**Kick-off: folding quadcopter crop-spraying drone, 70 litre class**

Spraying contractors and larger farms want to treat fields that are too wet, steep or tall for a tractor. A crew of two drives from field to field with the drone in a pick-up. We plan 10,000 a year.

**It must**
- Carry 70 kg of liquid and lift at least 1.5 times its laden weight.
- Hover laden on 17 kW from our 52 V pack.
- Spray up to 14 L/min, with drop size adjustable in flight from 100 to 250 microns.
- Fold, with tank and pack out, into 1,300 × 1,050 × 1,000 mm (length, width, height).
- Weigh at most 50 kg in that state, so that two people can lift it.
- Be folded and unfolded by one person with bare hands, and stand on a 5° slope at every stage, empty.
- Refuse to fly with an arm that isn't locked.
- Survive a laden touchdown at 3 g.
- Work outdoors in rain, dust and spray.
- Let a failed motor be changed without soldering.

**It must fit**
- The pack: 14.7 kg, 170 × 305 mm in plan, lowered from above onto four upright 8 mm pins, which enter a plug that stands out from one long side. It rests on a lug on each side, where its own sprung latches hold it. The poles are 18 mm apart, and the two pins of a pole 32 mm.
- The tank with its pumps: 5.5 kg empty, 750 N full. It snaps onto four 13 mm balls, 187 mm apart across and 311 mm along, the rear pair 71 mm lower. It connects through two 10 mm feed hoses and one four-pole lead.

**Who makes it**
We are a light-metal casting and plastics moulding firm with a machine shop. We have no composite lay-up of our own, and final assembly is by hand with plain fixtures.

---

**What the brief asks of each arm**

Budget for the bare aircraft is 35.8 kg. With 70 kg of liquid, 14.7 kg of pack and 5.5 kg of tank it takes off at 126 kg, so each rotor holds 126 × 9.81 / 4 = 309 N. I size the arms for 560 N. A 3 g touchdown puts 126 × 9.81 × 3 / 4 = 930 N on each leg.

**1. Rotor size: hover power against folded length**

Four rotors of 1,575 mm sweep 7.8 m². Ideal hover power is 1,236^1.5 / √(2 × 1.225 × 7.8) = 9.9 kW, so 17 kW allows 58% overall efficiency. Rotors of 1,200 mm would need 17 × 1,575 / 1,200 = 22 kW. Rotors of 1,800 mm need longer arms to keep their tips apart, and the folded length grows to about 1,360 mm. At 1,575 mm the closest pair, the front two, clear each other by about 78 mm.

Each rotor has two blades, which pivot 42 mm from the shaft and fold back over the arm.

**2. Folding: two layers along each side**

Arms that hang down when folded need 775 mm plus the 85 mm motor radius. That puts the frame 200 mm higher on the same 560 mm track, which is worse on a slope. So the arms swing nearly level through 128° and lie along the body. In one plane, front and rear arms would collide. I put the front hinges at 662 mm and the rear ones at 468 mm. The rear pins lean 7° forward, so the rear arms pass under the front ones. On each side the front arm must therefore open first. Sprung clasps on the side beams hold the folded arms.

**3. Hinge and latch: no play, and proof of locking**

A rear arm loads its hinge with 560 N × 0.84 m, less about 30 N m for the weight of motor and propeller: 440 N m. The two bushes are 55 mm apart, so each takes 8 kN, or 61 MPa on 12 × 11 mm.

A plunger pin would lock the arm but leave its clearance to rattle. I use a lever and link that pass dead centre and press the arm on a milled stop with 1.2 kN. At 80 mm from the pin that is 96 N m, against a motor torque of 42 N m at most. A spring leaf then drops over a peg as a second lock. A sensor sees the link's steel nut only when the lever is home, and the arm's motor controller stays off until it does. The other three could still start, so the flight board releases no motor for take-off until all four controllers report their latches shut.

**4. Arms: bought carbon tube**

The tube is 52 × 48 mm. Its section modulus is 3,780 mm³, so 440 N m gives 116 MPa. Aluminium of the same size would add about 1.25 kg over four arms. We can't lay up carbon, so the tubes come cut and drilled, and are bonded into cast roots and motor mounts.

**5. Motors and controllers**

| Per rotor | Needed | Available |
|---|---|---|
| Hover torque | 24 N m at about 1,500 rpm | 24 N m rated |
| Torque at 1.5 × weight | 36 N m | 42 N m peak |
| Speed at 42 N m | 1,500 × √1.75 = 1,980 rpm | 2,200 rpm |

A geared motor would be smaller but adds an oil seal and teeth in dust and spray. I choose direct drive, with a 155 × 22 mm stator inside a rotating bell. Lift passes through a circlip and the lower 6004 bearing to a shoulder in the cast base. The circlip groove bears 560 N / 30.6 mm² = 18 MPa.

The controller sits on the arm, 268 mm inboard of the rotor and in its downwash. In the body it would need three 25 mm² leads along the arm instead of two of 16 mm², about 0.4 kg more per metre.

**6. Frame: one load path for hinges, legs, pack and tank**

Two die-cast side beams are joined by three extruded cross beams. A cast spar links each pair of hinge corners and carries most of the hinge moment across, instead of twisting the side beams. Front spar and middle cross beam leave a bay of 174 × 310 mm for the pack. Two ledges carry it by its side lugs, so its pins take no weight. The tank's balls stand on four load cells, which show how much liquid is left. Each is rated for 100 kg, or 981 N: a 3 g touchdown puts 3 × 750 / 4 = 563 N on it, 15% above the rating of a 50 kg cell.

Legs are two bent 28 × 1.5 mm tubes in 6061, with cast sockets, cross braces and TPU pads.

**7. Spray: drop size apart from flow**

With pressure nozzles, drop size changes whenever flow does. I put a toothed spinning disc under each rear rotor; its speed sets the drops. Estimates are 80 microns at 2.4 L/min and 15,000 rpm, and 280 microns at 8 L/min and 4,500 rpm, per disc. The liquid cools the disc's motor on its way.

**8. Cables and hoses through a moving hinge**

Two 16 mm² leads and a data cable pass through the hollow hinge corner, loop round the pin and enter the tube. The rear arms also carry a 10 mm hose. A rubber grommet grips them in the tube's mouth, so the fold moves only the loop and a slack bow inside the frame. Bullet plugs at the motor allow a change without soldering.

**Making, at 10,000 a year**

- *Die casting, A380:* side beams, spars, corners, arm roots, leg sockets, motor mounts, stator bases, bell caps, controller cases. Draft throughout; only mating faces and holes are machined.
- *Injection moulding:* fibre-filled nylon for blades, clasps, clamps, guards and nozzle shells; ASA for nose cover and radar housings; polypropylene feed rings; acetal discs.
- *Forging, 6061:* latch levers, propeller seats, upper blade clamps.
- *Stamping:* copper bus bars, lower blade clamps, covers, rails, catches.
- *Turning:* shafts, rotor rings, links, trunnions, contacts.
- *Heading:* hinge pins.
- *From stock:* skids and braces bent from tube, cross beams sawn from an extrusion, seals die cut.
- *Bought:* carbon tubes, motor sets, bearings, bushes, spinner motors, valves, radars, antennas, camera, radio, load cells, fasteners, straps.

**Assembly**

1. Join side beams, cross beams and spars; add guides, load cells, corners and clasps.
2. Build the skids and bolt them on with their braces.
3. Fit nose tray, boards and bus bars.
4. Build motors and controllers on the bench, then complete each arm.
5. Hang rear arms, then front arms; fit latches and set their preload.
6. Connect the looms, close the nose, and strap the folded arms.

**Check against the brief**

| Target | Verdict |
|---|---|
| 70 kg of liquid, 1.5 × weight | Lift met by calculation: 42 / 25.4 = 1.65 at the present mass. Continuous hover missed: 25.4 N m against 24 N m rated |
| 17 kW hover | Missed at the present mass: 18.6 kW by calculation |
| 14 L/min, 100 to 250 microns | To be tested; 16 L/min expected, but the finest drops only at lower flow. Do you need 100 microns at the full 14 L/min? Then the front rotors need discs too, and all four discs stronger motors: 3.5 L/min at 15,000 rpm takes 0.058 kg/s × (49 m/s)² = 139 W, and the present ones have 120 W |
| Folded size | Met with the present rotors: about 1,140 × 920 × 895 mm, against 1,300 × 1,050 × 1,000 mm. Larger ones bring the length to nearly 1,300 mm, which must be checked |
| 50 kg | Met: 35.8 kg budget; the pieces and wires add up to 43.4 kg |
| Bare hands | To be tested: an estimated 35 N frees an arm, and 10 N m shuts its latch |
| 5° slope | Missed with only both front arms open: it tips forward. Open one side at a time, front before rear, and fold in reverse order; to be tested. The skids' front feet must also reach further forward, so that it stands with both open; how far has to be worked out with the larger rotors on |
| No flight unlocked | To be tested: each latch sensor blocks its own motor, and the flight board then holds all four |
| 3 g touchdown | To be tested |
| Rain, dust, spray | To be tested, once the motors' windings are potted |
| Motor change | Met: it comes off the arm with four small screws of the lead guard, three bullet plugs and four M6 screws |
| Pack and tank | Met: the bay is at least 4 mm longer and wider than the pack, and the 8 mm pins stand 18 and 32 mm apart. The tank's 13 mm balls are 187 mm apart across and 311 mm along, the rear pair 71 mm lower, with two 10 mm hoses and a four-pole plug |

**Weak spots**

- *Mass:* at 43.4 kg, hover needs 17 × (133.6 / 126)^1.5 = 18.6 kW, and each motor 24 × 133.6 / 126 = 25.4 N m, above its rating. 7.6 kg has to come out. What can't be saved, larger rotors must make up: at 43.4 kg, 1,575 × 18.6 / 17 = 1,723 mm, with longer stators rated for 25.4 × 1,723 / 1,575 = 27.8 N m. The arms then fold to nearly 1,300 mm, which leaves no room for still larger rotors: the mass that all these changes add has to be worked out and saved elsewhere. A rotor on a test stand must first show the 58% efficiency assumed here.
- *Castings:* the side beam is estimated at 130 MPa in a 3 g touchdown and 150 MPa with side load, close to A380's yield. Its walls and ribs must thicken where the stress peaks, until a proper margin is left at the present mass; that adds weight.
- *Motors:* they are open for cooling, with varnish alone protecting the windings. Before release these must be potted in resin, and the heat and mass that this adds worked out; the model doesn't have it yet.

The model that follows still has the short front feet, the thinner side beams and the 1,575 mm rotors with their present, unpotted motors. All three hold up its release. The model also still has the full 43.4 kg, with none of the needed mass saving made. Discs for the front rotors, and stronger motors for all four discs, wait for your answer.

design.py (build123d, millimetres) builds the pieces and their assembly, and ends with product, the parts list, where each made piece names the folder of its shop programs. Its other words: bodies: what moves as one, the first standing still; joins: how the copies of a body hold; joints: a tree, each at 0 in the pose drawn; stops: copies that meet at the end of a range; loops: pins that close a linkage; followers: pushed along until they touch; plucks: bent aside at the tip; order: each copy with the way it comes from, and how far; show: about six seconds of the product at work; limbs: a latch, tab or flap that bends as part of its piece; carries: the load of its use; yearly: how many are made in a year; spec: the ratings, loads, sizes and flows of such a product; drives: what moves each axis; tools: tool points with their payload; balances: it walks, flies, swims or balances; harnesses: wires and cables with their ends, holds and runs, cut to length. Part 1 of 4:

FILE: design.py
"""Folding four-rotor crop sprayer of the 70 litre class, folded and strapped for transport, with tank and battery out."""
import functools
import math
from collections import defaultdict, namedtuple

from build123d import *


# A drilled hole: depth is that of the full diameter, or of the thread. kind: "clear", "tap" or "ream".
Bore = namedtuple("Bore", "at along d depth kind", defaults=["clear"])
PITCH = {3: 0.5, 4: 0.7, 5: 0.8, 6: 1, 8: 1.25, 10: 1}
UP, DOWN, SIDE = (0, 0, 1), (0, 0, -1), Plane.XZ
CUT, CLIP = Mode.SUBTRACT, Mode.INTERSECT
DRAFT = 1.5


def polar(r, angle):
    return r * math.cos(math.radians(angle)), r * math.sin(math.radians(angle))


def four(a, b):
    return [(i * a, j * b) for i in (-1, 1) for j in (-1, 1)]


# ---------------------------------------------------------------- axes
FRONT_PIN, REAR_PIN, PIN_Y = (-335, 662), (310, 468), 280  # x and z of the fold pins
REAR_LEAN = 7  # the rear pins lean forward, so that those arms fold under the front ones
FRONT_RISE = 5.5  # dihedral of the front tubes
FOLD, SPLAY = 128, 3.5  # travel of an arm, and its angle to the side beam when folded
ARM_OFFSET = 40  # from the pin to the tube's axis
FRONT_REACH, REAR_REACH = 775, 840  # from the pin to the rotor
MOTOR_LEAN = 3
PROP_R, BLADE_PIVOT = 787.5, 42  # 62 inch propeller

# ---------------------------------------------------------------- frame
BEAM_Y, BEAM_DEEP, BEAM_WALL = 210, 36, 3.2
BEAM_IN = BEAM_Y - BEAM_WALL
BEAM_OUTLINE = [(-411, 618, 8), (-372, 596, 8), (-356, 524, 12), (-290, 497, 20), (70, 481, 6), (74, 426, 8), (127, 430, 8), (131, 464, 6), (195, 446, 20), (236, 432, 6),
                (240, 388, 10), (286, 326, 8), (310, 340, 8), (306, 418, 6), (392, 434, 8), (382, 520, 8), (298, 514, 8), (284, 570, 12), (180, 570, 60), (112, 586, 60),
                (22, 622, 40), (-110, 640, 6), (-120, 697, 8), (-250, 697, 20), (-263, 705, 20), (-411, 705, 8)]
BEAM_RIBS = [((-272, 480), (-272, 582)), ((-190, 480), (-190, 710)), ((-60, 470), (-60, 584)), ((50, 470), (50, 630)), ((140, 440), (140, 590)), ((205, 430), (205, 580)),
             ((-272, 580), (-190, 500)), ((-190, 500), (-60, 580)), ((-60, 580), (50, 490)), ((50, 490), (140, 572)), ((140, 572), (205, 455)), ((205, 510), (303, 510)), ((230, 418), (315, 412))]
BEAM_CREASES = [((-262, 572), (-140, 563)), ((-262, 546), (-98, 544)), ((-46, 561), (84, 556)), ((-40, 530), (84, 530)), ((92, 556), (250, 552)), ((150, 540), (250, 508))]
LEG_RIBS = [((-385, 578.4), (-272, 578.4)), ((-375, 542), (-272, 542)), ((-344, 510), (-344, 640)), ((-354.5, 538), (-368.5, 601))]  # under the front leg's bolts
TAB_RIB, TAB_RIB_DEEP = ((239, 428), (232, 510)), 26  # carries the flange of the rear leg's tab up past the spar
PLINTH_W, PLINTH_H, PLINTH_WALL = 14.4, 18, 3.2  # two walls close the rear leg's bosses to a box
BEAM_PANEL = (-138, -54, 566, 626)  # raised face over the end of the middle cross beam
BEAM_SHELF = (-52, 36, 568.2, 571.8)  # a deep rib, through which the die fills
RAIL_POSTS, RAIL_Y, RAIL_W, RAIL_T = [(-245, 588), (-150, 546), (20, 515), (186, 481)], 194.5, 16, 2  # the harnesses are tied to this rail
CROSS_BEAMS = [(-310, 604), (-66, 606), (245, 535)]  # x and z; spar and middle beam leave a bay of 174 x 310 for the battery
CROSS_W, CROSS_H, CROSS_WALL, CROSS_TOP = 60, 30, 2, 3.2  # the load cells are screwed to the top
CROSS_PORTS, CROSS_ROW, CROSS_BOLTS = four(24, 9), -12, (-155, -130, 130, 155)  # the row lies forward, so that a driver passes the rear spar
CROSS_HOLES = [Bore((x, s * BEAM_IN, z), (0, -s, 0), 5, 14, "tap") for x, z in CROSS_PORTS for s in (-1, 1)] + [Bore((CROSS_ROW, y, CROSS_H / 2), DOWN, 5.5, 4) for y in CROSS_BOLTS]
CROSS_HOLES += [Bore((CROSS_ROW, y, -CROSS_H / 2), UP, 13, 4) for y in CROSS_BOLTS]  # for the socket spanner
GUIDE_X, GUIDE_TOP, GUIDE_OFF = -227, 722, 36
GUIDE_BOLTS, GUIDE_LEDGE = ((-28, 684), (28, 684), (0, 636)), 652  # the battery's side lugs land on the ledges
CATCH_Z, CATCH_T, CATCH_SCREWS = 700, 3, ((-6, 0), (6, 0))
HOLDER_AT, HOLDER_SCREWS = (-68, 540), ((0, 8), (0, -8))
HOLDER_OUTLINE, HOLDER_PEG = [(-17, -17, 4), (7, -17, 2), (9, -68, 2), (17, -68, 2), (17, 17, 4), (-13, 17, 4)], (13, -3.5, -68)
PEG_D, PEG_L, PEG_BARB, COUPLING_L, PAYLOAD_PLUG = 6, 12, 0.45, 44, (-128, -168, 310)
ANTENNA_AT, ANTENNA_SWING = (254, 402), 20

# ---------------------------------------------------------------- fold and latch
OPEN = -SPLAY - FOLD  # direction of the open arm, seen from its corner
STOP_BACK = 16  # the stop faces lie behind the pin
CORNER_BACK = PIN_Y - BEAM_Y
CORNER_BOLTS = [(x, z) for x in (-28, 22, 49) for z in (-30.5, 30.5)]
# At full thrust, 560 N, a rear arm puts 440 N m on its hinge. A spar carries 360 N m of it to the opposite corner, at 59 MPa in its chords.
SPAR_FACE, SPAR_T, SPAR_LIP, SPAR_HALF, SPAR_TOE, SPAR_FOOT = 55.2, 6, 65, 38.5, 14, 7  # from the pins
SPAR_WINDOWS, SPAR_WINDOW_HALF, SPAR_SCREW = ((7, 94), (114, 198)), 24, 104
CABLE_WINDOW = (-40, 12, -17, 17)
PIN_D, LUG_IN, LUG_HALF, FORK_IN, FORK_PLATE, FORK_OUT = 12, 20.8, 33, 34.1, 39, 43  # 8 kN on each lug at full thrust: 61 MPa in its bush, 47 in the fork
BUSH_D, BUSH_L, BUSH_FLANGE = 14, 12, 20
LEVER_OUT, LINK_OUT, LINK_ALONG, LEVER_L, LINK_L = 80, 82, 45, 130, 85.6
# The link is set 0.6 too long to pass dead centre freely. The lever's bow gives, presses the arm on its stop with 1.2 kN, and lies on the tube 4.5 degrees past centre.
LATCH_HALF, LATCH_SLOT, TRUNNION_D = 10, 10, 10
ROOT_D, ROOT_L, ROOT_SEAT = 60, 76, 4
ROOT_SCREW, LUG_FACE, ROOT_RIBS, GUSSET_END = 46, 22, (7.5, 21.5), 66
LUG_PANEL = (-13, 18, 11.5, 27, 3)  # thins the metal where a lug meets the socket
SENSOR_SEAT, SENSOR_SCREW, SENSOR_LEAD, SENSOR_T = 31, 66, 57, 3  # the latch sensor lies under the link, between its lugs
SENSOR_START, SENSOR_HEAD_L, SENSOR_HEAD_T = 52, 8, 4

# ---------------------------------------------------------------- arm
TUBE_D, TUBE_WALL, GLUE = 52, 2, 0.1
BUNDLE_D, HOSE_D, GROMMET_T, GROMMET_BUNDLE, GROMMET_HOSE = 15, 10, 10, (9, -7), (2, 8.5)
TUBE_PAST, MOUNT_BOLT = 48, 34  # past the rotor's axis
FRONT_COLLAR, REAR_COLLAR, COLLAR_R, COLLAR_W, COLLAR_SCREW = 190, 212, 29, 40, 31.5
REST_SCREWS, REST_W = ((-18, 0), (18, 0)), 25
JAW_T, JAW_ROOT, JAW_WRAP = 2.4, (19, 22), 123  # the clasp's jaws reach 33 degrees past the collar's middle; each gives 4.7 mm, and the arm comes out with some 35 N
ESC_BACK, ESC_L, ESC_W = 268, 172, 64  # the controller's middle lies this far inboard of the rotor
SADDLE_TOP, TRAY_FLOOR, TRAY_TOP, CASE_RIM, ESC_BOARD_Z, CASE_ROOF = 44, 35, 46, 48.4, 52, 57.1
GASKET_T, THERMAL_PAD_T = 3, 1  # both are squeezed by a fifth
CASE_LAND, LAND_Z = (-10, 56, -12, 20), 55.3  # under the roof, over the transistors
SADDLE_SCREW, SADDLE_SCREW_Z, SLOTS, SLOT_PITCH = 65, 32, 11, 10.4
FINS, FIN_PITCH, FIN_FIRST, FIN_TOP = 17, 6.7, -53, 82
ESC_SCREWS, ESC_BOARD, BOARD_T = four(73, 22), (156, 52), 1.6
ESC_THROAT, THROAT_SEAL, THROAT_SQUEEZE = (-62, -24, -11, 11), (29, 6), 0.6  # the leads rise out of the tube here, through a seal
PHASE_PITCH, PHASE_Z = 11, 58.5
SLEEVE = (-181.2, -64.3)
MOUNT_X, MOUNT_HALF, MOUNT_FLOOR, MOUNT_NECK, MOUNT_TOP = (-56, 52), 37, -48, 45, 50
MOUNT_RIBS, MOTOR_BOLTS = (-42, -14, 14, 42), four(28, 46)
NOZZLE_SCREW, NOZZLE_SCREW_Z, END_SCREWS = 17, -38, ((0, 37), (-22, -34), (22, -34))
MOUNT_END = Plane((MOUNT_X[1] - MOUNT_NECK * math.tan(math.radians(DRAFT)), 0, 0), (0, 1, 0), (1, 0, -math.tan(math.radians(DRAFT))))
MOUNT_TUBE = Plane.YZ.rotated((0, -MOTOR_LEAN, 0))

# ---------------------------------------------------------------- motor and propeller; heights from the tube's axis
STATOR_D, STATOR_H, STATOR_BORE, STATOR_Z, STATOR_SLOTS, POLES = 155, 22, 120, 66, 36, 42
WAVE_H = 2  # a wave washer under the upper bearing preloads the pair
BELL_D, BELL_BORE, BELL_Z, BELL_TOP, AIR_GAP = 168, 162, 62, 92, 0.6
SHAFT_D, BEARING_D, BEARING_W, BEARING_Z = 20, 42, 12, (56, 78)  # 6004 bearings
COVER_SCREWS, SEAT_SCREWS = ((-29, 0), (29, 0)), four(14.5, 14.5)
SPOKES, VANES, CAP_RIM, CAP_TOP, FAN_SEAT = 6, 24, 95, 106, 101
FAN_SCREWS = [polar(73, 120 * k) for k in range(3)]
SEAT_T, LOWER_T, WASHER_T, BLADE_ROOT_T, UPPER_T = 14, 4, 1, 18, 7
BLADE_ROOT_D, BLADE_BUSH_D, BLADE_SWEEP = 48, 14, (233, 225)
# Each pivot's bolt clamps its bush solid between seat and upper clamp, and both clamps tie the two bushes together. A disc spring sets the friction: 750 N, 2 N m.
WASHER_D, BLADE_PLAY, SPRING_D, SPRING_T, SPRING_H, BUSH_SINK = 42, 0.2, 28, 0.8, 1.2, (2, 3)  # the spring is 1.8 high when free
BLADE_GAP = BLADE_ROOT_T + 2 * WASHER_T + BLADE_PLAY
SPRING_SINK = SPRING_H - BLADE_PLAY
BLADE_BUSH_L = LOWER_T + BLADE_GAP + SPRING_SINK + sum(BUSH_SINK)
BLADE_Z = CAP_TOP + SEAT_T + LOWER_T + WASHER_T + BLADE_ROOT_T / 2
# From the pivot: chord, thickness and pitch angle. At full thrust the shank bears 5.5 kN and 24 N m, 35 MPa; in laden hover 20 MPa.
BLADE_ROWS = [(10, 42, 17.4, 0), (40, 46, 16.6, 3), (75, 56, 12.6, 13), (115, 80, 7.6, 21), (165, 98, 5.8, 21), (240, 97, 5.5, 17), (340, 87, 5, 13), (460, 73, 4.5, 10.5),
              (580, 58, 4, 8.5), (680, 45, 3.5, 7.5), (725, 35, 3, 7), (PROP_R - BLADE_PIVOT, 20, 2.4, 7)]

# ---------------------------------------------------------------- nozzle
NOZZLE_PROFILE = [(20, -56), (20, -66), (22.5, -70), (23, -80), (28, -105), (32, -150), (33, -190), (32, -220)]
NOZZLE_WALL, FEED_Z, INLET_Z, FEED_SCREW_Y, FEED_SCREW_Z, DISC_Z = 2.5, -220, -227.8, 31.6, -200, -239.5
VALVE_SCREWS, VALVE_X, VALVE_TOP, VALVE_END = ((38, -130), (38, -174)), 60, -116, -172
SHELL_SCREWS, SHELL_EAR = ((-35.5, -210), (35.5, -210)), 6.5
SPINNER_SCREWS, SPINNER_LEAD_Z, SPINNER_NOSE, GALLERY_R = ((0, -17), (0, 17)), -88, (8, 17), 11

# ---------------------------------------------------------------- landing gear
SKID_D, SKID_WALL, SKID_BEND, SKID_Y, SKID_LEAN = 28, 1.5, 56, 280, 5
SKID_PATH = [(-355, 585), (-478, 128), (-478, 0), (-352, 0), (-246, 76), (246, 76), (352, 0), (516, 0), (294, 391)]  # corners of the centre line
PAD_X, PAD_L, PAD_R, PAD_CAP_Z = 395, 84, 17.5, 8.8  # a pad on each foot
SOCKET_L, SOCKET_D, SOCKET_HALF, SOCKET_BOLTS, LEG_BOLT = 88, 35, 19, ((26, -14), (26, -52)), -72
SOCKET_BOX, SOCKET_POCKET, BOX_END = 13.6, 7.6, 11.5  # two walls close the bolts' bosses to a box; its pocket's round ends are centred this far from each bolt
CLAMP_DOWN, CLAMP_HALF, CLAMP_BOLTS, BRACE_OFF = (135, 203), 18, ((21, -12), (21, 12)), -29  # front and rear, down the leg
CLAMP_SCREWS, BRACE_SCREW = ((-19.5, 17), (-19.5, -17)), (BRACE_OFF - 13.1, -10, 0)
BRACE_D, BRACE_WALL, BRACE_BEND, BRACE_END = 20, 1.5, 60, 62

# ---------------------------------------------------------------- nose: half outlines at each height
NOSE_SPLIT, NOSE_FLOOR, NOSE_CHIN, NOSE_TOP, NOSE_WALL, NOSE_BLEND = 655, 619, 580, 750, 2.5, 20
NOSE_RIM = [(-280, 170), (-440, 170), (-540, 100), (-566, 45)]
COVER_LEVELS = [(NOSE_SPLIT, NOSE_RIM), (692, [(-282, 168), (-437, 168), (-526, 96), (-549, 42)]), (NOSE_TOP, [(-312, 152), (-384, 152), (-434, 72), (-446, 32)])]
TRAY_LEVELS = [(NOSE_SPLIT, NOSE_RIM), (NOSE_FLOOR, [(-281, 169), (-438, 169), (-532, 97), (-556, 43)])]
CHIN_LEVELS = [(NOSE_FLOOR, [(-348, 150), (-440, 150), (-524, 90), (-546, 40)]), (NOSE_CHIN, [(-352, 138), (-436, 138), (-508, 82), (-528, 36)])]
NOSE_EARS, NOSE_DRAINS = [(-470, -156), (-470, 156)], [(-364, -120), (-364, 120), (-516, 0)]
NOSE_RECESS, RECESS_Z, DATA_AT = (-326, -270, -62, 62), 700, (-305, 44)  # the battery's data pins lie lower than its contacts and meet last
TRAY_RIM, NOSE_GASKET_T, NOSE_NOTCH, CABLE_SEAL_T = 653.6, 2, (-384, -286), 2  # a foam gasket lies on the rim, and a slit rubber sheet shuts each notch
CABLE_WAYS = {"front arm": (-366, 644, 20, 16), "loom": (-346, 632, 8.6, 8.6), "payload": (-333, 646, 8, 7), "rear arm": (-309, 644, 18, 15)}  # x, z, length and height
CLIP_POSTS, CLIP_Z, CLIP_REACH = [(-396, -99), (-396, 99)], 642, 14  # for the front arms' harnesses
PLUS_Z, MINUS_Z, BAR_T, CONTACT_TOP, CONTACT_D = 633, 647, 5, 734, 8  # bus bars
PLUS_PINS, MINUS_PINS = [(-314, -16), (-314, 16)], [(-296, -16), (-296, 16)]
PLUS_FEET, MINUS_FEET = [(-320, -78), (-320, 78)], [(-296, -36), (-296, 36)]
TERMINAL_X, PLUS_Y, MINUS_Y, RING_T, LOCK_WASHER_T = (-336, -312), 100, 52, 1.2, 1.2  # on each stud a cable lug, a spring washer and a lock nut
PLUS_TAP, MINUS_TAP = (-324, 0), (-296, 0)
BOARD_Z, HUB_AT, HUB_BOARD, HUB_SCREWS = 594, (-398, 0), (76, 180), four(33, 85)
FLIGHT_AT, FLIGHT_BOARD, FLIGHT_SCREWS = (-476, 0), (60, 100), four(25, 45)
RADIO_AT, RADIO_W, RADIO_H, RADIO_SCREWS = (-462, 74), 34, 14, ((-21, 0), (21, 0))
RTK_AT, RTK_Z, FRONT_RADAR = (-448, 122), 743, (-382, 0)  # antennas and radar on top of the nose
RADAR_D, RADAR_STEP, RADAR_RIM, RADAR_H, RADAR_OFF = 104, 8, 16, 108, 35
RADAR_BOLTS, RADAR_CABLE, RADAR_SCREWS = four(14, 12), (12, 0), [polar(41, 120 * k) for k in range(3)]
RADAR_PORT, RADAR_RING, RADAR_GROOVE = 13, (45, 1.5), (2.2, 1.1)  # room for a sealed M8 plug; an O-ring, bore and cord, shuts the nose's roof round it and the screws
CAMERA_AT, CAMERA_SCREWS = (-452, 0), ((0, -20), (0, 20))
LAMP_AT, LAMP_D, LAMP_SCREWS = (-73, 100), 62, ((-11, 0), (11, 0))  # from the front clamp
LAMP_DIP, BRACKET_T = 25, 3

# ---------------------------------------------------------------- sockets on the boards: kind, place, turn and nets from pin 1
MOTOR_BUS = ["RUN", "CAN1_H", "CAN1_L", "GND"]
LINK_NETS = ["+5V", "GND", "CAN1_H", "CAN1_L", "CAN2_H", "CAN2_L", "RUN", "+12V_LINK", "GND"]  # two contacts of 1 A share the return of both rails
CAMERA_NETS = ["+12V_LINK", "GND", "VIDEO_TX+", "VIDEO_TX-", "VIDEO_RX+", "VIDEO_RX-"]


def loom_nets(side):
    sensors = [net for name in ("CELL_F", "CELL_R") for net in ("+5V_CELLS", name + side, "GND")]
    return [*sensors, f"+12V_LAMP_{side}", "GND"]


ESC_SUPPLY, PHASE_PAD_X = {"J1": ("VBAT", (-54, -5.2)), "J2": ("GND", (-54, 5.2))}, 68
ESC_SOCKETS = {"J6": ("JST GH 4", (-42, -5), 90, MOTOR_BUS), "J7": ("JST XH 5", (-32, 0), 90, ["VNOZZLE", "GND", "SPIN", "VNOZZLE", "VALVE"]),
               "J8": ("JST GH 3", (-42, 5), 90, ["VSENSOR", "LATCH", "GND"])}
THROAT_WAYS = {ref: (d, (ESC_SUPPLY | ESC_SOCKETS)[ref][1]) for ref, d in (("J1", 7.6), ("J2", 7.6), ("J6", 3.8), ("J7", 7.4), ("J8", 2.6))}
HUB_SOCKETS = {"J1": ("XT30", (30, 0), 90, ["GND", "VBAT"]), "J2": ("Mini-Fit 2x2", (27, -28), 90, ["VPUMP", "GND", "CAN2_H", "CAN2_L"]),
               **{f"J{3 + k}": ("JST GH 4", at, 90, MOTOR_BUS) for k, at in enumerate(((33, -72), (33, 72), (33, -52), (33, 52)))},
               "J7": ("JST PHD 12", (12, -82), 0, [*loom_nets("L"), "+12V_REAR", "GND", "CAN2_H", "CAN2_L"]), "J8": ("JST PHD 8", (12, 82), 0, loom_nets("R")),
               "J9": ("JST GH 5", (-31, 36), 90, ["+12V_FRONT", "GND", "CAN2_H", "CAN2_L"]), "J10": ("JST GH 9", (-31, 0.6), 90, LINK_NETS),
               "J11": ("JST GH 6", (-31, 54), 90, ["SEATED", "GND", "CAN2_H", "CAN2_L"])}
FLIGHT_SOCKETS = {"J1": ("JST GH 9", (25, 0), 90, LINK_NETS), "J2": ("JST GH 4", (25, 20), 90, ["+12V_LINK", "GND", "LINK_TX", "LINK_RX"]),
                  "J3": ("U.FL", (12, -44), 90, ["RF_L", "GND"]), "J4": ("U.FL", (12, 44), 270, ["RF_R", "GND"])}


# ================================================================ places
def hinge_place(front, side):
    """On a fold pin, z along it and x toward the folded arm. side: -1 left, 1 right."""
    x, z = FRONT_PIN if front else REAR_PIN
    return Pos(x, side * PIN_Y, z) * (Location() if front else Rot(0, -REAR_LEAN, 0) * Rot(0, 0, 180))


def hand_of(front, side):
    """1 where the arm opens clockwise, seen from above."""
    return -side if front else side


def flip(hand):
    return Rot(90 - 90 * hand, 0, 0)


def corner_place(front, side):
    return hinge_place(front, side) * flip(hand_of(front, side))


def tube_place(front, side):
    hand = hand_of(front, side)
    return hinge_place(front, side) * Rot(0, 0, -hand * SPLAY) * Pos(0, -hand * ARM_OFFSET, 0) * Rot(0, -FRONT_RISE * front, 0)


def collar_place(front, side):
    return tube_place(front, side) * Pos(FRONT_COLLAR if front else REAR_COLLAR, 0, 0)


def rest_place(front, side):
    """In the collar's middle, with y toward the side beam."""
    slope = Rot(0, -FRONT_RISE, 0) if front else Rot(0, -REAR_LEAN, 0) * Rot(0, 0, 180)
    return Pos(collar_place(front, side).position) * slope * flip(hand_of(front, side))


def reach_of(front):
    return FRONT_REACH if front else REAR_REACH


def motor_place(front, side):
    return tube_place(front, side) * Pos(reach_of(front), 0, 0) * Rot(0, MOTOR_LEAN, 0)


def esc_place(front, side):
    return tube_place(front, side) * Pos(reach_of(front) - ESC_BACK, 0, 0)


def blade_place(front, side, pivot):
    return motor_place(front, side) * Pos(*pivot, BLADE_Z) * Rot(0, 0, 180)


def skid_place(side):
    return Pos(0, side * SKID_Y, PAD_R) * Rot(side * SKID_LEAN, 0, 0)


def leg_place(front, side):
    """On a leg's upper end, z up the leg and x toward the aircraft's middle."""
    (x, z), (x0, z0) = SKID_PATH[:2] if front else SKID_PATH[:-3:-1]
    return skid_place(side) * Pos(x, 0, z) * Rot(0, math.degrees(math.atan2(x - x0, z - z0)), 0) * Rot(0, 0, 0 if front else 180)


def clamp_place(front, side):
    return leg_place(front, side) * Pos(0, 0, -CLAMP_DOWN[not front]) * Rot(0, 0, 180 * front)


def spot(place, x=0, y=0, z=0):
    return (place * Pos(x, y, z)).position


def way(place, x=0, y=0, z=0):
    return (spot(place, x, y, z) - place.position).normalized()


def opened(along, out):
    """A point of the open arm in its corner's plane: along the arm, and out from the pin."""
    return tuple(a + b for a, b in zip(polar(along, OPEN), polar(out, OPEN - 90)))


STOP_PLANE = Plane((*opened(-STOP_BACK, 0), 0), (*opened(0, 1), 0), (*opened(1, 0), 0))
REST_H = -collar_place(True, -1).position.Y - BEAM_Y - 1


# ================================================================ sketches and features
def outline(*corners):
    """A polygon; a corner's third number rounds it."""
    with BuildSketch() as flat:
        Polygon(*[c[:2] for c in corners], align=None)
        for x, y, r in (c for c in corners if len(c) > 2):
            fillet(flat.vertices().sort_by_distance((x, y, 0))[0], r)
    return flat.sketch


def oblong(x0, x1, y0, y1, r=0):
    with BuildSketch() as flat:
        with Locations(((x0 + x1) / 2, (y0 + y1) / 2)):
            RectangleRounded(abs(x1 - x0), abs(y1 - y0), r) if r else Rectangle(abs(x1 - x0), abs(y1 - y0))
    return flat.sketch


def centred(w, h, r=0, x=0, y=0):
    return oblong(x - w / 2, x + w / 2, y - h / 2, y + h / 2, r)


def discs(d, *centres):
    with BuildSketch() as flat:
        with Locations(*(centres or [(0, 0)])):
            Circle(d / 2)
    return flat.sketch


def hexagon(flats):
    with BuildSketch() as flat:
        RegularPolygon(flats / 2, 6, major_radius=False)
    return flat.sketch


def stroke(a, b, w):
    """A bar with round ends from a to b."""
    with BuildSketch() as flat:
        with Locations(((a[0] + b[0]) / 2, (a[1] + b[1]) / 2)):
            SlotCenterToCenter(math.dist(a, b), w, rotation=math.degrees(math.atan2(b[1] - a[1], b[0] - a[0])))
    return flat.sketch


def slot_between(a, b, w):
    """The pocket of a box that joins two bosses."""
    step = (Vector(b) - Vector(a)).normalized() * BOX_END
    return stroke(tuple(Vector(a) + step), tuple(Vector(b) - step), w)


def inset(sketch, by):
    with BuildSketch() as flat:
        add(sketch)
        offset(amount=-by, kind=Kind.INTERSECTION)
    return flat.sketch


def pad(sketch, start, end, taper=0, on=Plane.XY, mode=Mode.ADD):
    """Extrudes a sketch, or a list of them, from start to end over a plane; with taper it narrows toward end."""
    run, solids = Vector(0, 0, end - start), []
    for face in [f for s in sketch for f in s.faces()] if isinstance(sketch, list) else sketch.faces():
        solid = Solid.extrude(face, run)
        if taper:
            solid = solid.draft([f for f in solid.faces() if abs(f.normal_at().Z) < 0.5], Plane((0, 0, 0), z_dir=run), taper)
        solids.append(solid.moved(on.offset(start).location))
    add(solids, mode=mode)


def pad_both(sketch, half, taper, on=Plane.XY, mode=Mode.ADD):
    """Extrudes to both sides of a parting plane, with draft away from it."""
    with BuildPart(mode=Mode.PRIVATE) as both:
        pad(sketch, 0, half, taper, on)
        pad(sketch, 0, -half, taper, on)
    add(both.part, mode=mode)


def turned(*profile, on=Plane.XY, mode=Mode.ADD):
    """Revolves (radius, height) corners about the plane's normal."""
    add(Solid.revolve(outline(*profile).face().moved(Plane.XZ.location), 360, Axis.Z).moved(on.location), mode=mode)


def pilot_of(hole):
    """Diameter and depth of the drill that goes before a tap."""
    return (hole.d - PITCH[hole.d], hole.depth + 3 * PITCH[hole.d]) if hole.kind == "tap" else (hole.d, hole.depth)


def drilled(holes):
    cutters = []
    for hole in holes:
        d, depth = pilot_of(hole)
        thread = [(hole.d / 2, hole.depth), (d / 2, hole.depth)] if hole.kind == "tap" else []
        cutters.append(lathe_part((0, -1), (hole.d / 2, -1), *thread, (d / 2, depth), (0, depth + 0.3 * d)).moved(Plane(hole.at, z_dir=hole.along).location))
    add(cutters, mode=CUT)


def cored(holes, depth):
    """Tapered leads that a die leaves for the drill."""
    for hole in holes:
        pad(discs(pilot_of(hole)[0] - 0.5), 0, depth, 1, Plane(hole.at, z_dir=hole.along), CUT)


def plate(sketch, thickness, *holes):
    """A flat piece; holes are (diameter, centres)."""
    with BuildPart() as part:
        pad(sketch, 0, thickness)
        for d, centres in holes:
            pad(discs(d, *centres), 0, thickness, mode=CUT)
    return part.part


def slit_seal(sketch, thickness, ways):
    """A flat rubber piece. ways: a hole, its place and the point toward which it is slit, so that a finished cable is laid in from the side."""
    with BuildPart() as part:
        pad(sketch, 0, thickness)
        for hole, at, toward in ways:
            pad([hole.moved(Pos(*at)), stroke(at, toward, 0.3)], 0, thickness, mode=CUT)
    return part.part


def lathe_part(*profile):
    with BuildPart() as part:
        turned(*profile)
    return part.part


def bent_tube(corners, d, wall, radius):
    with BuildPart() as part:
        with BuildLine() as path:
            FilletPolyline(*corners, radius=radius)
        with BuildSketch(Plane(corners[0], z_dir=Vector(corners[1]) - Vector(corners[0]))):
            Circle(d / 2)
            Circle(d / 2 - wall, mode=CUT)
        sweep(path=path.wire())
    return part.part


def mirrored(piece):
    with BuildPart() as part:
        add(piece.mirror(SIDE))
    return part.part


# ================================================================ frame
def side_view(point):
    return point.X, point.Z


def beam_bolts():
    """x and z of the screws through a side beam: corners, cross beams, battery guide, coupling holder."""
    return {6.6: [side_view(spot(corner_place(f, -1), x, 0, z)) for f in (True, False) for x, z in CORNER_BOLTS],
            5.5: [(x + u, z + v) for x, z in CROSS_BEAMS for u, v in CROSS_PORTS] + [(GUIDE_X + x, z) for x, z in GUIDE_BOLTS],
            4: [(HOLDER_AT[0] + x, HOLDER_AT[1] + z) for x, z in HOLDER_SCREWS]}


LEG_HOLES = [Bore(spot(leg_place(f, -1), x, SOCKET_HALF if f else -SOCKET_HALF, z), way(skid_place(-1), y=1), 6, 16, "tap") for f in (True, False) for x, z in SOCKET_BOLTS]
REST_HOLES = [Bore(spot(rest_place(f, -1), x, REST_H, z), (0, 1, 0), 4, 12, "tap") for f in (True, False) for x, z in REST_SCREWS]
BEAM_HOLES = [*LEG_HOLES, *REST_HOLES, *[Bore((x, -RAIL_Y, z), (0, -1, 0), 4, 8, "tap") for x, z in RAIL_POSTS], Bore((ANTENNA_AT[0], -BEAM_Y, ANTENNA_AT[1]), (0, 1, 0), 6, 10, "tap")]


@functools.cache
def side_beam_casting():
    shape, edge = outline(*BEAM_OUTLINE), BEAM_Y - BEAM_DEEP
    with BuildPart() as room:
        pad(inset(shape, BEAM_WALL), edge, BEAM_IN, DRAFT, SIDE)
        pad([stroke(a, b, 3.2) for a, b in BEAM_RIBS if a[0] == b[0]], BEAM_IN, BEAM_IN - 11, 2.5, SIDE, CUT)
        pad([stroke(a, b, 3) for a, b in BEAM_RIBS if a[0] != b[0]], BEAM_IN, BEAM_IN - 9, 2.5, SIDE, CUT)
        pad(oblong(*BEAM_SHELF), BEAM_IN, edge, 0.8, SIDE, CUT)
        pad(discs(8.6, *RAIL_POSTS), BEAM_IN, RAIL_Y, DRAFT, SIDE, CUT)
        pad([stroke(a, b, 6 if a[0] == b[0] else 4.4) for a, b in LEG_RIBS], BEAM_IN, BEAM_IN - 13, 2, SIDE, CUT)
        pad(stroke(*TAB_RIB, 4.8), BEAM_IN, BEAM_IN - TAB_RIB_DEEP, DRAFT, SIDE, CUT)
        pad(discs(14, *[side_view(h.at) for h in LEG_HOLES[:2]]), BEAM_IN, BEAM_IN - 13, 3, SIDE, CUT)
        pad([discs(11, ANTENNA_AT), discs(8.6, *[side_view(h.at) for h in REST_HOLES])], BEAM_IN, BEAM_IN - 4, 3, SIDE, CUT)
    with BuildPart() as seats:
        for hole in LEG_HOLES:  # sloped as the skid leans
            pad(discs(15, side_view(hole.at)), BEAM_Y - 1, 1 - hole.at.Y, DRAFT, SIDE)
            pad(discs(18), 0, -3, on=Plane(hole.at, z_dir=hole.along), mode=CUT)
        plinth = [side_view(hole.at) for hole in LEG_HOLES[2:]]
        pad(stroke(*plinth, PLINTH_W), BEAM_Y - 1, BEAM_Y + PLINTH_H, DRAFT, SIDE)
        pad(slot_between(*plinth, PLINTH_W - 2 * PLINTH_WALL), BEAM_Y + PLINTH_H, BEAM_Y - 1, DRAFT, SIDE, CUT)
        for hole in REST_HOLES:
            pad(discs(11, side_view(hole.at)), BEAM_Y - 1, -hole.at.Y, 3, SIDE)
    with BuildPart() as part:
        pad(shape, edge, BEAM_Y, DRAFT, SIDE)
        fillet(part.faces().sort_by(Axis.Y)[0].edges(), 2.5)
        add(room.part, mode=CUT)
        pad([stroke(a, b, 5) for a, b in BEAM_CREASES], BEAM_Y, BEAM_Y + 2, 25, SIDE)
        pad(oblong(*BEAM_PANEL, 5), BEAM_Y, BEAM_Y + 2, 20, SIDE)
        add(seats.part)
        for hole in LEG_HOLES:
            pad(discs(3.9, side_view(hole.at + hole.along * 5)), 1 - hole.at.Y, -10 - hole.at.Y, 2, SIDE, CUT)
        for hole in REST_HOLES:
            pad(discs(2.9, side_view(hole.at)), -hole.at.Y, -7 - hole.at.Y, 2, SIDE, CUT)
        for hole in LEG_HOLES[2:]:
            pad(discs(9, side_view(hole.at + hole.along * 12)), BEAM_IN, -13 - hole.at.Y, 2, SIDE, CUT)
        for front in (True, False):
            pad(oblong(*CABLE_WINDOW, 10), BEAM_Y - PIN_Y, BEAM_IN - PIN_Y, 5, Plane(corner_place(front, -1) * SIDE.location), CUT)
        pad([discs(d + 0.4, *centres) for d, centres in beam_bolts().items()], BEAM_Y + 2, BEAM_IN, 2, SIDE, CUT)
    return part.part


@functools.cache
def make_left_side_beam():
    with BuildPart() as part:
        add(side_beam_casting())
        drilled(BEAM_HOLES)
    return part.part


def make_right_side_beam():
    return mirrored(make_left_side_beam())


def cross_beam_section():
    """A box with a screw port in each corner."""
    with BuildSketch() as void:
        add(oblong(CROSS_WALL - CROSS_W / 2, CROSS_W / 2 - CROSS_WALL, CROSS_WALL - CROSS_H / 2, CROSS_H / 2 - CROSS_TOP))
        with Locations(*[(x + math.copysign(1, x), z + math.copysign(1, z)) for x, z in CROSS_PORTS]):
            RectangleRounded(11, 11, 4, mode=CUT)
    with BuildSketch() as section:
        RectangleRounded(CROSS_W, CROSS_H, 5)
        add(void.sketch, mode=CUT)
        add(discs(4.2, *CROSS_PORTS), mode=CUT)
    return section.sketch


def make_cross_beam():
    with BuildPart() as part:
        pad(cross_beam_section(), -BEAM_IN, BEAM_IN, on=SIDE)
        drilled(CROSS_HOLES)
    return part.part


STOP_POCKET = (-40, 71, -FORK_IN, FORK_IN, 8.5)
CORNER_HOLES = [Bore((0, 0, FORK_OUT), DOWN, PIN_D, 2 * FORK_OUT + 1, "ream"), Bore((*opened(0, LEVER_OUT), 4.5), DOWN, 6.1, 10, "ream"),
                *[Bore((x, CORNER_BACK, z), (0, -1, 0), 6, 14.5 if x < 0 else 16.5, "tap") for x, z in CORNER_BOLTS]]
WEDGE_OUT, WEDGE_HEEL = 84, (19, 18.2)


def corner_casting():
    """A hollow wedge between two fork plates; its sloping wall is the open arm's stop. A strap on each plate carries the pin."""
    back, (cx, cy), stock, (hx, hy) = CORNER_BACK, opened(0, LEVER_OUT), 0.5, WEDGE_HEEL
    with BuildPart() as fork:
        pad(outline((62, back), (-64, back), (-48, 39, 10), (0, -25.5, 16), (58, 52, 10)), -46, 46)
        pad(centred(200, 2 * (FORK_IN - 0.1)), 18, -back, 0.6, SIDE, CUT)
    with BuildPart() as hollow:
        pad(outline(opened(-STOP_BACK - 4, WEDGE_OUT + 1), opened(-STOP_BACK - 4, 11), (hx - 3, hy + 4), (27.3, back + 1)), -40, 40)
        roof = [(-45, 33, 3), (-25, 33), (-21, 35.6), (13, 35.6), (17, 33), (40, 33, 3)]
        pad(outline(*roof, *[(x, -z, *r) for x, z, *r in reversed(roof)]), -back, 0, 1, SIDE, CLIP)
        for x, z in CORNER_BOLTS[:4]:
            pad(stroke((x, z), (x, 1.4 * z), 12), -19, -back, 1.1, SIDE, CUT)
    with BuildPart() as lug:
        pad(outline((cx - 10, back), (cx - 7.2, cy - 7.5, 7), (cx + 7.2, cy - 7.5, 7), (cx + 10, back)), -6, 6)
        pad(centred(200, 9.4), -back, 0, 1, SIDE, CLIP)
    with BuildPart() as part:
        add(fork.part)
        pad(outline(opened(stock - STOP_BACK, WEDGE_OUT), opened(stock - STOP_BACK, 10), WEDGE_HEEL, (30.5, back - 3)), -36, 36)
        pad(oblong(-72, 62, -42, 42), -back, 5 - back, DRAFT, SIDE)
        add(lug.part)
        for x, z in CORNER_BOLTS[4:]:
            pad(stroke((x, z), (x, 1.1 * z), 11.5), 4 - back, 14 - back, 2, SIDE)
        section = [(-100, FORK_PLATE + 0.6), (-19, FORK_PLATE + 0.6), (-14, FORK_OUT + 0.6), (11, FORK_OUT + 0.6), (16, FORK_PLATE + 0.6), (100, FORK_PLATE + 0.6)]
        pad(outline(*section, *[(x, -z) for x, z in reversed(section)]), -back, 20, 0.6, SIDE, CLIP)
        add(hollow.part, mode=CUT)
        pad(oblong(-37.5, -4, -18.5, 18.5, 11), -back, -10, 1, SIDE, CUT)  # cable way
        cored(CORNER_HOLES[2:6], 16.5)
        cored(CORNER_HOLES[6:], 12)
    return part.part


def make_hinge_corner():
    with BuildPart() as part:
        add(corner_casting())
        pad(oblong(*STOP_POCKET), 0, 40, on=STOP_PLANE, mode=CUT)
        drilled(CORNER_HOLES)
    return part.part


SPAR_HOLES = [Bore((x, s * BEAM_IN, z), (0, -s, 0), 6.6, SPAR_FOOT + 1) for x, z in CORNER_BOLTS[2:] for s in (-1, 1)]


def spar_casting():
    """A ladder with a gusseted foot at each end; harnesses and hoses pass its outer windows."""
    end, seat, back, on = BEAM_IN + 0.9, BEAM_IN - SPAR_FOOT, SPAR_FACE + SPAR_T, Plane.YZ
    with BuildPart() as foot:
        pad(oblong(160, end, -SPAR_HALF, SPAR_HALF), SPAR_FACE, SPAR_TOE, 0.6, on)
        pad(outline((SPAR_FACE, 173), (SPAR_TOE, seat - 2), (SPAR_TOE, end), (SPAR_FACE, end)), -SPAR_HALF, SPAR_HALF, mode=CLIP)
        pad(oblong(150, seat, 2.3 - SPAR_HALF, SPAR_HALF - 2.3), SPAR_TOE, SPAR_FACE, 0.6, on, CUT)
    with BuildPart() as part:
        pad(centred(2 * end, 2 * SPAR_HALF), SPAR_FACE, back, DRAFT, on)
        pad([oblong(0.4 - end, end - 0.4, s * (SPAR_HALF - 3.4), s * (SPAR_HALF - 0.3)) for s in (-1, 1)], back, SPAR_LIP, 3, on)
        add([foot.part, foot.part.mirror(SIDE)])
        pad([oblong(s * a, s * b, -SPAR_WINDOW_HALF, SPAR_WINDOW_HALF, 8) for a, b in SPAR_WINDOWS for s in (-1, 1)], back, SPAR_FACE, 4, on, CUT)
        pad(discs(3.9, (-SPAR_SCREW, 0), (SPAR_SCREW, 0)), back, SPAR_FACE, 3, on, CUT)
    return part.part


def make_spar():
    with BuildPart() as part:
        add(spar_casting())
        pad(centred(200, 2 * BEAM_IN), -50, 50, mode=CLIP)
        drilled(SPAR_HOLES)
    return part.part


REST_BORES = [Bore((x, REST_H, z), (0, -1, 0), 4.5, 5) for x, z in REST_SCREWS]
JAW_R = COLLAR_R + JAW_T / 2


def rest_moulding():
    """A braced post on the side beam. Its sprung jaws, with flared lips, clasp the folded arm's collar."""
    tip, lip, back = polar(JAW_R, JAW_WRAP), (-26, 38), COLLAR_SCREW + 9
    with BuildSketch() as upper:
        Circle(COLLAR_R + JAW_T)
        Circle(COLLAR_R - 0.5, mode=CUT)
        add(outline((0, 0), polar(80, 40), polar(80, 70), polar(80, JAW_WRAP)), mode=CLIP)
        add([stroke(tip, lip, JAW_T - 0.1), stroke(lip, (-24, 44), JAW_T)])
        add([stroke(polar(JAW_R + 0.2, 46), (REST_H - 1.6, 12), 3), stroke((back, 0), (back, 8), 3.4), stroke(polar(JAW_R, 42), (back, 8), 2.6)])
        add([stroke(a, b, 2.4) for a, b in (((back, 8), (56, 18.6)), ((56, 0), (56, 18.8)), ((88, 0), (88, 15.4)))])
    with BuildSketch() as profile:
        add([upper.sketch, upper.sketch.rotate(Axis.X, 180)])
    with BuildPart() as part:
        pad_both(profile.sketch, REST_W / 2, 0.6, Plane.YZ)
        pad_both(oblong(REST_H - 3.4, REST_H + 0.19, -14.5, 14.5, 1), 24, 0.6, Plane.YZ)
        turned((0, -15), (COLLAR_R + 0.2, -15), (COLLAR_R + 0.02, 0), (COLLAR_R + 0.2, 15), (0, 15), on=Plane.YZ, mode=CUT)
    return part.part


def make_arm_rest():
    with BuildPart() as part:
        add(rest_moulding())
        drilled(REST_BORES)
    return part.part


def make_tie_rail():
    with BuildSketch() as strip:
        add([stroke(a, b, RAIL_W) for a, b in zip(RAIL_POSTS, RAIL_POSTS[1:])])
    return plate(strip.sketch, RAIL_T, (4.5, RAIL_POSTS))


def make_battery_guide():
    """Two hollow rails and a ledge on a plate. Three webbed bosses are bolted through the side beam."""
    with BuildPart() as part:
        pad(oblong(-38, 38, 626, GUIDE_TOP - 14, 3), 0, -2.5, 1, SIDE)
        pad(oblong(-19, 19, GUIDE_LEDGE - 3.8, GUIDE_LEDGE), 0, -15.5, 0.6, SIDE)
        for s in (-1, 1):
            rail = outline((s * 18, 624, 4), (s * 42, 624, 4), (s * 42, GUIDE_TOP - 26, 20), (s * 38, GUIDE_TOP, 4), (s * 18, GUIDE_TOP, 4))
            pad(rail, 0, -16, DRAFT, SIDE)
            pad(inset(rail, 2.7), -16, -2.5, DRAFT, SIDE, CUT)
        pad(discs(11.4, *GUIDE_BOLTS), 0, GUIDE_OFF, 0.6, SIDE)
        pad([stroke(GUIDE_BOLTS[k - 1], GUIDE_BOLTS[k], 2.6) for k in range(3)], 0, GUIDE_OFF, 0.6, SIDE)
        pad(discs(6.1, *GUIDE_BOLTS), -2.5, GUIDE_OFF, 0.6, SIDE, CUT)
        pad(discs(3.4, *offsets((0, CATCH_Z), CATCH_SCREWS)), -2.5, 0, 1, SIDE, CUT)
    return part.part


def make_battery_catch():
    """The battery's own sprung latch enters its window."""
    with BuildSketch() as flat:
        add(oblong(-13, 13, -7, 22, 2))
        add(oblong(-7, 7, 9.5, 16, 1.5), mode=CUT)
    return plate(flat.sketch, CATCH_T, (3, CATCH_SCREWS))


def make_hose_holder():
    """Keeps a feed hose off the ground while the tank is out."""
    shape, (x, y, z), r = outline(*HOLDER_OUTLINE), HOLDER_PEG, PEG_D / 2 - 0.05
    with BuildPart() as part:
        pad(shape, 0, 12, DRAFT, SIDE)
        pad(inset(shape, 2), 0, 10, DRAFT, SIDE, CUT)
        pad(discs(7, *HOLDER_SCREWS), 10, 0, 1, SIDE)
        turned((0, 1), (r, 1), (r, -PEG_L), (r + PEG_BARB, -PEG_L - PEG_BARB), (r - 0.4, -PEG_L - 3), (0, -PEG_L - 3), on=Plane(HOLDER_PEG))  # the coupling is parked on it
        for s in (-1, 1):
            pad(oblong(x - 1.4, x + 1.4, z - PEG_L - 4, z - 0.5), s * 3.5 - y, -y, DRAFT, SIDE, CUT)
            pad(oblong(x - 4, x + 4, z - PEG_L - 4, z - 0.5), s * 3.5 - y, s * 1.8 - y, on=SIDE, mode=CUT)  # flats, so that the barbs close into the bore
        pad(discs(2.9, *HOLDER_SCREWS), 0, 10, 0.5, SIDE, CUT)
    return part.part


# ================================================================ landing gear
def make_skid():
    with BuildPart() as part:
        add(bent_tube([(x, 0, z) for x, z in SKID_PATH], SKID_D, SKID_WALL, SKID_BEND))
        drilled(SKID_HOLES)
    return part.part


SKID_HOLES = [Bore(spot(skid_place(-1).inverse() * leg_place(f, -1), z=LEG_BOLT) - Vector(0, SKID_D / 2, 0), (0, 1, 0), 5.5, SKID_D) for f in (True, False)]
SKID_HOLES += [Bore((x, 0, SKID_D / 2), DOWN, 2.8, 4) for x in (-PAD_X, PAD_X)]


def brace_path(front):
    """Each end is bent to stand square to its skid."""
    middle, inward = spot(clamp_place(front, -1), BRACE_OFF), way(skid_place(-1), y=1)
    ends = [Vector(0, middle.Y, 0) + inward * k for k in (-CLAMP_HALF, BRACE_END)]
    return ends + [Vector(0, -p.Y, p.Z) for p in reversed(ends)]


def brace_place(front):
    middle = spot(clamp_place(front, -1), BRACE_OFF)
    return Pos(middle.X, 0, middle.Z)


def brace_holes(front):
    halves = [brace_place(front).inverse() * clamp_place(front, side) * flip(s) for side in (-1, 1) for s in (-1, 1)]
    return [Bore(spot(at, BRACE_OFF - BRACE_D / 2, BRACE_SCREW[1]), way(at, 1), 2.8, 4) for at in halves]


def brace_tube(front):
    with BuildPart() as part:
        add(bent_tube(brace_path(front), BRACE_D, BRACE_WALL, BRACE_BEND))
        drilled(brace_holes(front))
    return part.part


def make_front_brace():
    return brace_tube(True)


def make_rear_brace():
    return brace_tube(False)


SOCKET_BORE = SKID_D + 0.2
SOCKET_HOLES = [Bore((0, -SOCKET_HALF, LEG_BOLT), (0, 1, 0), 5.5, 2 * SOCKET_HALF)]


def socket_casting():
    r = SOCKET_D / 2
    with BuildPart() as part:
        turned((0, 4), (r - 1, 3.4, 2), (r, -SOCKET_L + 6), (r - 1, -SOCKET_L), (0, -SOCKET_L))
        pad_both(outline((10, 1), (35, 1, 6), (35, -60, 10), (10, -82)), 2.5, 3, SIDE)
        pad_both(discs(14, *SOCKET_BOLTS, (0, LEG_BOLT)), SOCKET_HALF, DRAFT, SIDE)
        pad_both(stroke(*SOCKET_BOLTS, SOCKET_BOX), SOCKET_HALF - 1, DRAFT, SIDE)
        pad(discs(SKID_D - 0.4), -SOCKET_L, -0.5, 0.8, mode=CUT)
        for s in (-1, 1):
            pad(discs(7.6, *SOCKET_BOLTS), s * SOCKET_HALF, 0, DRAFT, SIDE, CUT)
            pad(slot_between(*SOCKET_BOLTS, SOCKET_POCKET), s * SOCKET_HALF, s * 2.5, DRAFT, SIDE, CUT)
    return part.part


def make_leg_socket():
    with BuildPart() as part:
        add(socket_casting())
        pad(discs(SOCKET_BORE), -SOCKET_L, 0, mode=CUT)
        drilled(SOCKET_HOLES)
    return part.part

CLAMP_HOLES = [Bore(BRACE_SCREW, (1, 0, 0), 3.7, 5)]


def clamp_moulding():
    """One half; the 1 mm slit between two lets their bolts grip the leg."""
    r = SKID_D / 2
    with BuildPart() as part:
        turned((0, -22.5), (r + 3, -22), (r + 3, 22), (0, 22.5))
        pad(centred(200, 200), 0.5, -30, on=SIDE, mode=CUT)
        pad(outline((28, -20, 6), (28, 20, 6), (-16, 20), (BRACE_OFF, 11), (BRACE_OFF, -11), (-16, -20)), 0.5, 4, 1, SIDE)
        pad(discs(10, *CLAMP_BOLTS), 0.5, CLAMP_HALF, 1, SIDE)
        pad(discs(BRACE_D + 6.5, (BRACE_OFF, 0)), 0.5, CLAMP_HALF, 1, SIDE)
        pad(discs(7.6, *CLAMP_SCREWS), 0.5, 10, 1, SIDE)
        pad(discs(SKID_D), -30, 30, mode=CUT)
        pad([discs(4, CLAMP_SCREWS[0]), discs(2.9, CLAMP_SCREWS[1])], 0.5, 10, 0.6, SIDE, CUT)
        pad(discs(4.8, *CLAMP_BOLTS), 0.5, CLAMP_HALF, 0.6, SIDE, CUT)
        pad(discs(BRACE_D + 0.6, (BRACE_OFF, 0)), 0.5, CLAMP_HALF, 0.6, SIDE, CUT)
    return part.part


def make_brace_clamp():
    with BuildPart() as part:
        add(clamp_moulding())
        drilled(CLAMP_HOLES)
    return part.part


def make_foot_pad():
    """A ribbed channel that snaps over the tube from below."""
    half = PAD_L / 2
    ribs = [c for x in range(-32, 33, 8) for c in ((PAD_R, x - 1), (PAD_R - 0.7, x), (PAD_R, x + 1))]
    with BuildPart() as part:
        turned((SKID_D / 2 + 0.25, -half), (PAD_R, 1 - half), *ribs, (PAD_R, half - 1), (SKID_D / 2 + 0.25, half), (SKID_D / 2 - 0.2, 0), on=Plane.YZ.rotated((90, 0, 0)))
        pad(centred(2 * PAD_L, SKID_D - 1), 9, 0, 1, mode=CUT)
        pad(centred(2 * PAD_L, 50), 8, 30, mode=CUT)
    return part.part


def make_pad_cap():
    with BuildPart() as part:
        turned((SKID_D / 2, -25), (17, -22), (17, 22), (SKID_D / 2, 25), on=Plane.YZ)
        pad(centred(48, 25, 2), PAD_CAP_Z, 20, 1, mode=CLIP)
        pad(discs(9), 15, 17.5, 3)
        pad(discs(4), 12, 18, 1, mode=CUT)
    return part.part


def make_lamp_bracket():
    x, z = LAMP_AT
    return plate(outline((30, -21, 6), (30, 22, 8), (-14, 44, 20), (x + 32, z - 26, 20), (x + 14, z + 22, 14), (x - 28, z + 14, 14), (x + 2, z - 44, 30), (-30, 22, 10), (11, -21, 6)), BRACKET_T,
                 (4.5, [*CLAMP_BOLTS, *offsets(LAMP_AT, [polar(u, -LAMP_DIP) for u, _ in LAMP_SCREWS])]))


# ================================================================ fold and latch
def root_plane(rise):
    """Square to the pin, in a root whose tube lies along x."""
    return Plane.XY.rotated((0, rise, 0))


def root_holes(rise):
    on = root_plane(rise)
    screw, lead = [on.from_local_coords((x, -SENSOR_SEAT, 0)) for x in (SENSOR_SCREW, SENSOR_LEAD)]
    return [Bore(on.from_local_coords((0, ARM_OFFSET, LUG_HALF)), -on.z_dir, BUSH_D, 2 * LUG_HALF + 1, "ream"),
            Bore(on.from_local_coords((LINK_ALONG, ARM_OFFSET - LINK_OUT, LATCH_HALF + 0.5)), -on.z_dir, TRUNNION_D, 2 * LATCH_HALF + 2, "ream"),
            *[Bore((ROOT_SCREW, 0, s * ROOT_D / 2), (0, 0, -s), 4, 6) for s in (-1, 1)], Bore(screw, (0, 1, 0), 3, 7.5, "tap"), Bore(lead, (0, 1, 0), 4, 8)]


def root_casting(rise):
    """A socket for the tube. Two webs close the hinge lugs to a box, and gussets lead them into the socket."""
    on, r = root_plane(rise), ROOT_D / 2
    side, out, tip = Plane(on.location * SIDE.location), ARM_OFFSET - LINK_OUT, ARM_OFFSET + STOP_BACK
    with BuildPart() as hinge_lugs:
        pad(outline((-20, 0), (20, 0), (STOP_BACK, tip, 15), (0.3 - STOP_BACK, tip, 15), (-STOP_BACK, 34), (-20, 28)), -40, 40, on=on)
        pad_both(centred(100, ROOT_D + 0.6), 60, 0.6, side, CLIP)
        pad([oblong(a, b, -LUG_IN - more, LUG_IN + more, 2) for a, b, more in ((-12.5, 11.4, 0.8), (14.2, 40, 3))], -60, 0, 0.8, side, CUT)
        pad(centred(100, 2 * LUG_IN + 2), -60, -ARM_OFFSET - 4, 0.8, side, CUT)
    with BuildPart() as gussets:
        pad([oblong(8, 80, s * 23.6, s * (r - 0.3)) for s in (-1, 1)], 0, -tip, 0.6, SIDE)
        pad(outline((10, 0), (GUSSET_END, 0), (GUSSET_END, 14), (10, tip - 5)), -r, r, mode=CLIP)
    with BuildPart() as link_lugs:
        pad(outline((12, -20), (LINK_ALONG - 9, out - 9, 9), (LINK_ALONG + 9, out - 9, 9), (ROOT_L - 12, -36, 6), (ROOT_L - 3, -35, 3), (ROOT_L - 2, -20)), -20, 20, on=on)
        pad(centred(200, 2 * LATCH_HALF + 2), 15, 60, 1, side, CLIP)
        pad(centred(200, LATCH_SLOT + 0.8), 55, SENSOR_SEAT, 1, side, CUT)
    with BuildPart() as core:
        turned((0, -24), (24.7, -24), (25.8, ROOT_L), (0, ROOT_L), on=Plane.YZ.rotated((45, 0, 0)))
        pad([oblong(s * 22, s * 30, -20, 20) for s in (-1, 1)], -24, ROOT_SEAT + 0.5, 1.5, Plane.YZ, CUT)  # leaves two lands that stop the tube
    with BuildPart() as part:
        ribs = [corner for x in ROOT_RIBS for corner in ((r, x - 2.5), (r + 1.5, x - 1.5), (r + 1.5, x + 1.5), (r, x + 2.5))]
        turned((0, -22), (r - 3, -22), (r, -7), *ribs, (r, ROOT_L - 5), (r + 1.5, ROOT_L - 4), (r + 1.5, ROOT_L), (0, ROOT_L), on=Plane.YZ.rotated((45, 0, 0)))
        add([hinge_lugs.part, gussets.part, link_lugs.part])
        for s in (-1, 1):
            pad(discs(BUSH_FLANGE + 3, (0, ARM_OFFSET)), s * (r - 1), s * (LUG_HALF + 0.5), 10, on)
            pad(discs(BUSH_D - 1, (0, ARM_OFFSET)), s * (LUG_HALF + 0.5), s * (r - 5), 10, on, CUT)
            pad(oblong(*LUG_PANEL), s * (r + 2), s * (r - 1.8), 20, on, CUT)
        pad_both(oblong(-STOP_BACK - 1, 100, -60, 60), 70, 0.8, side, CLIP)
        add(core.part, mode=CUT)
    return part.part


def arm_root(rise):
    on = root_plane(rise)
    with BuildPart() as part:
        add(root_casting(rise))
        pad(oblong(-30, -STOP_BACK, -60, 60), -50, 50, on=on, mode=CUT)  # stop face
        for s in (-1, 1):
            pad(oblong(-30, LUG_FACE, -60, 60), s * LUG_HALF, s * 45, on=on, mode=CUT)  # faces under the bushes
        turned((0, ROOT_SEAT), (TUBE_D / 2 + GLUE, ROOT_SEAT), (TUBE_D / 2 + GLUE, ROOT_L), (0, ROOT_L), on=Plane.YZ, mode=CUT)
        drilled(root_holes(rise))
    return part.part


def make_left_front_root():
    return arm_root(FRONT_RISE)


def make_right_front_root():
    return arm_root(-FRONT_RISE)


def make_rear_root():
    return arm_root(0)


PIN_SHANK, PIN_THREAD, PIN_STUD, PIN_HEAD_D, PIN_HEAD, PIN_SOCKET = 2 * FORK_OUT + 0.1, 14, 10, 18, 5, (6, 3.5)
PIN_RUN, PIN_PRESS, PIN_BAND = PIN_D - 0.02, PIN_D + 0.04, 9  # the band under the head is pressed into the fork, so that only the bushes turn


def make_hinge_pin():
    end, r, s, (flats, deep) = -PIN_SHANK - PIN_THREAD, PIN_RUN / 2, PIN_STUD / 2, PIN_SOCKET
    with BuildPart() as part:
        turned((0, PIN_HEAD), (PIN_HEAD_D / 2, PIN_HEAD), (PIN_HEAD_D / 2, 0), (PIN_PRESS / 2, 0), (PIN_PRESS / 2, -PIN_BAND), (r, -PIN_BAND), (r, 0.4 - PIN_SHANK), (r - 0.4, -PIN_SHANK),
               (s, -PIN_SHANK), (s, end + 0.7), (s - 0.7, end), (0, end))
        pad(hexagon(flats), PIN_HEAD, PIN_HEAD - deep, mode=CUT)
    return part.part


LEVER_EYE, LEVER_FORK = 9, 15


def lever_forging():
    """A bow from eye to eye, with a tall grip along its outer edge."""
    with BuildSketch() as bow:
        add(outline((2, 6), (-4, -7), (30, -30, 40), (92, -30, 40), (LEVER_L + 4, -7), (LEVER_L - 2, 6), (88, -18, 30), (34, -18, 30)))
        add(discs(2 * LEVER_EYE + 1, (0, 0), (LEVER_L, 0)))
        fillet([v for v in bow.vertices() if min(abs(math.hypot(v.X - x, v.Y) - LEVER_EYE - 0.5) for x in (0, LEVER_L)) < 0.01 and abs(v.Y) > 0.01], 4)
    with BuildPart() as part:
        pad_both(bow.sketch, LATCH_HALF, 3)
        pad_both(outline((17, -22, 3), (30, -31, 41), (88, -31, 3), (88, -23.5, 3), (32, -23.5, 33), (21, -16, 3)), 19, 4)
    return part.part


LEVER_HOME = math.degrees(math.asin((ARM_OFFSET + TUBE_D / 2 + LEVER_EYE + 0.5 - LEVER_OUT) / LEVER_L))  # to the open arm, with its eye on the tube
PEG_HOME = Vector(LINK_ALONG, LEVER_OUT - LINK_OUT).rotate(Axis.Z, LEVER_HOME)  # the root trunnion's peg, seen from the shut lever
LEAF_W, LEAF_T, LEAF_SEAT, LEAF_SCREWS, LEAF_BEND = 26, 0.6, -29.5, ((-7, 0), (7, 0)), 2.4
LEAF_FOOT, LEAF_OVER, LEAF_KINK, LEAF_RAMP, LEAF_ANGLE = -17, 21.4, 33.5, 8, 35
LATCH_PEG_D, LATCH_PEG_TOP, LEAF_WINDOW = 6, 23.8, 7.2
LEVER_HOLES = [Bore((0, 0, LATCH_HALF), DOWN, 5.97, 2 * LATCH_HALF + 1, "ream"), Bore((LEVER_L, 0, LATCH_HALF), DOWN, TRUNNION_D, 2 * LATCH_HALF + 1, "ream"),
               *[Bore((PEG_HOME.X + x, LEAF_SEAT, z), (0, 1, 0), 3, 6, "tap") for x, z in LEAF_SCREWS]]
LEVER_SLOTS, LEVER_FLAT = (LEVER_FORK, LEVER_L - 30), 30


def make_latch_lever():
    with BuildPart() as part:
        add(lever_forging())
        pad([oblong(a, b, -LATCH_SLOT / 2, LATCH_SLOT / 2, 4) for a, b in zip((-20, LEVER_L + 20), LEVER_SLOTS)], -20, 28, on=SIDE, mode=CUT)
        pad(centred(LEVER_FLAT, 60, 0, PEG_HOME.X), -LEAF_SEAT, 40, on=SIDE, mode=CUT)
        drilled(LEVER_HOLES)
    return part.part
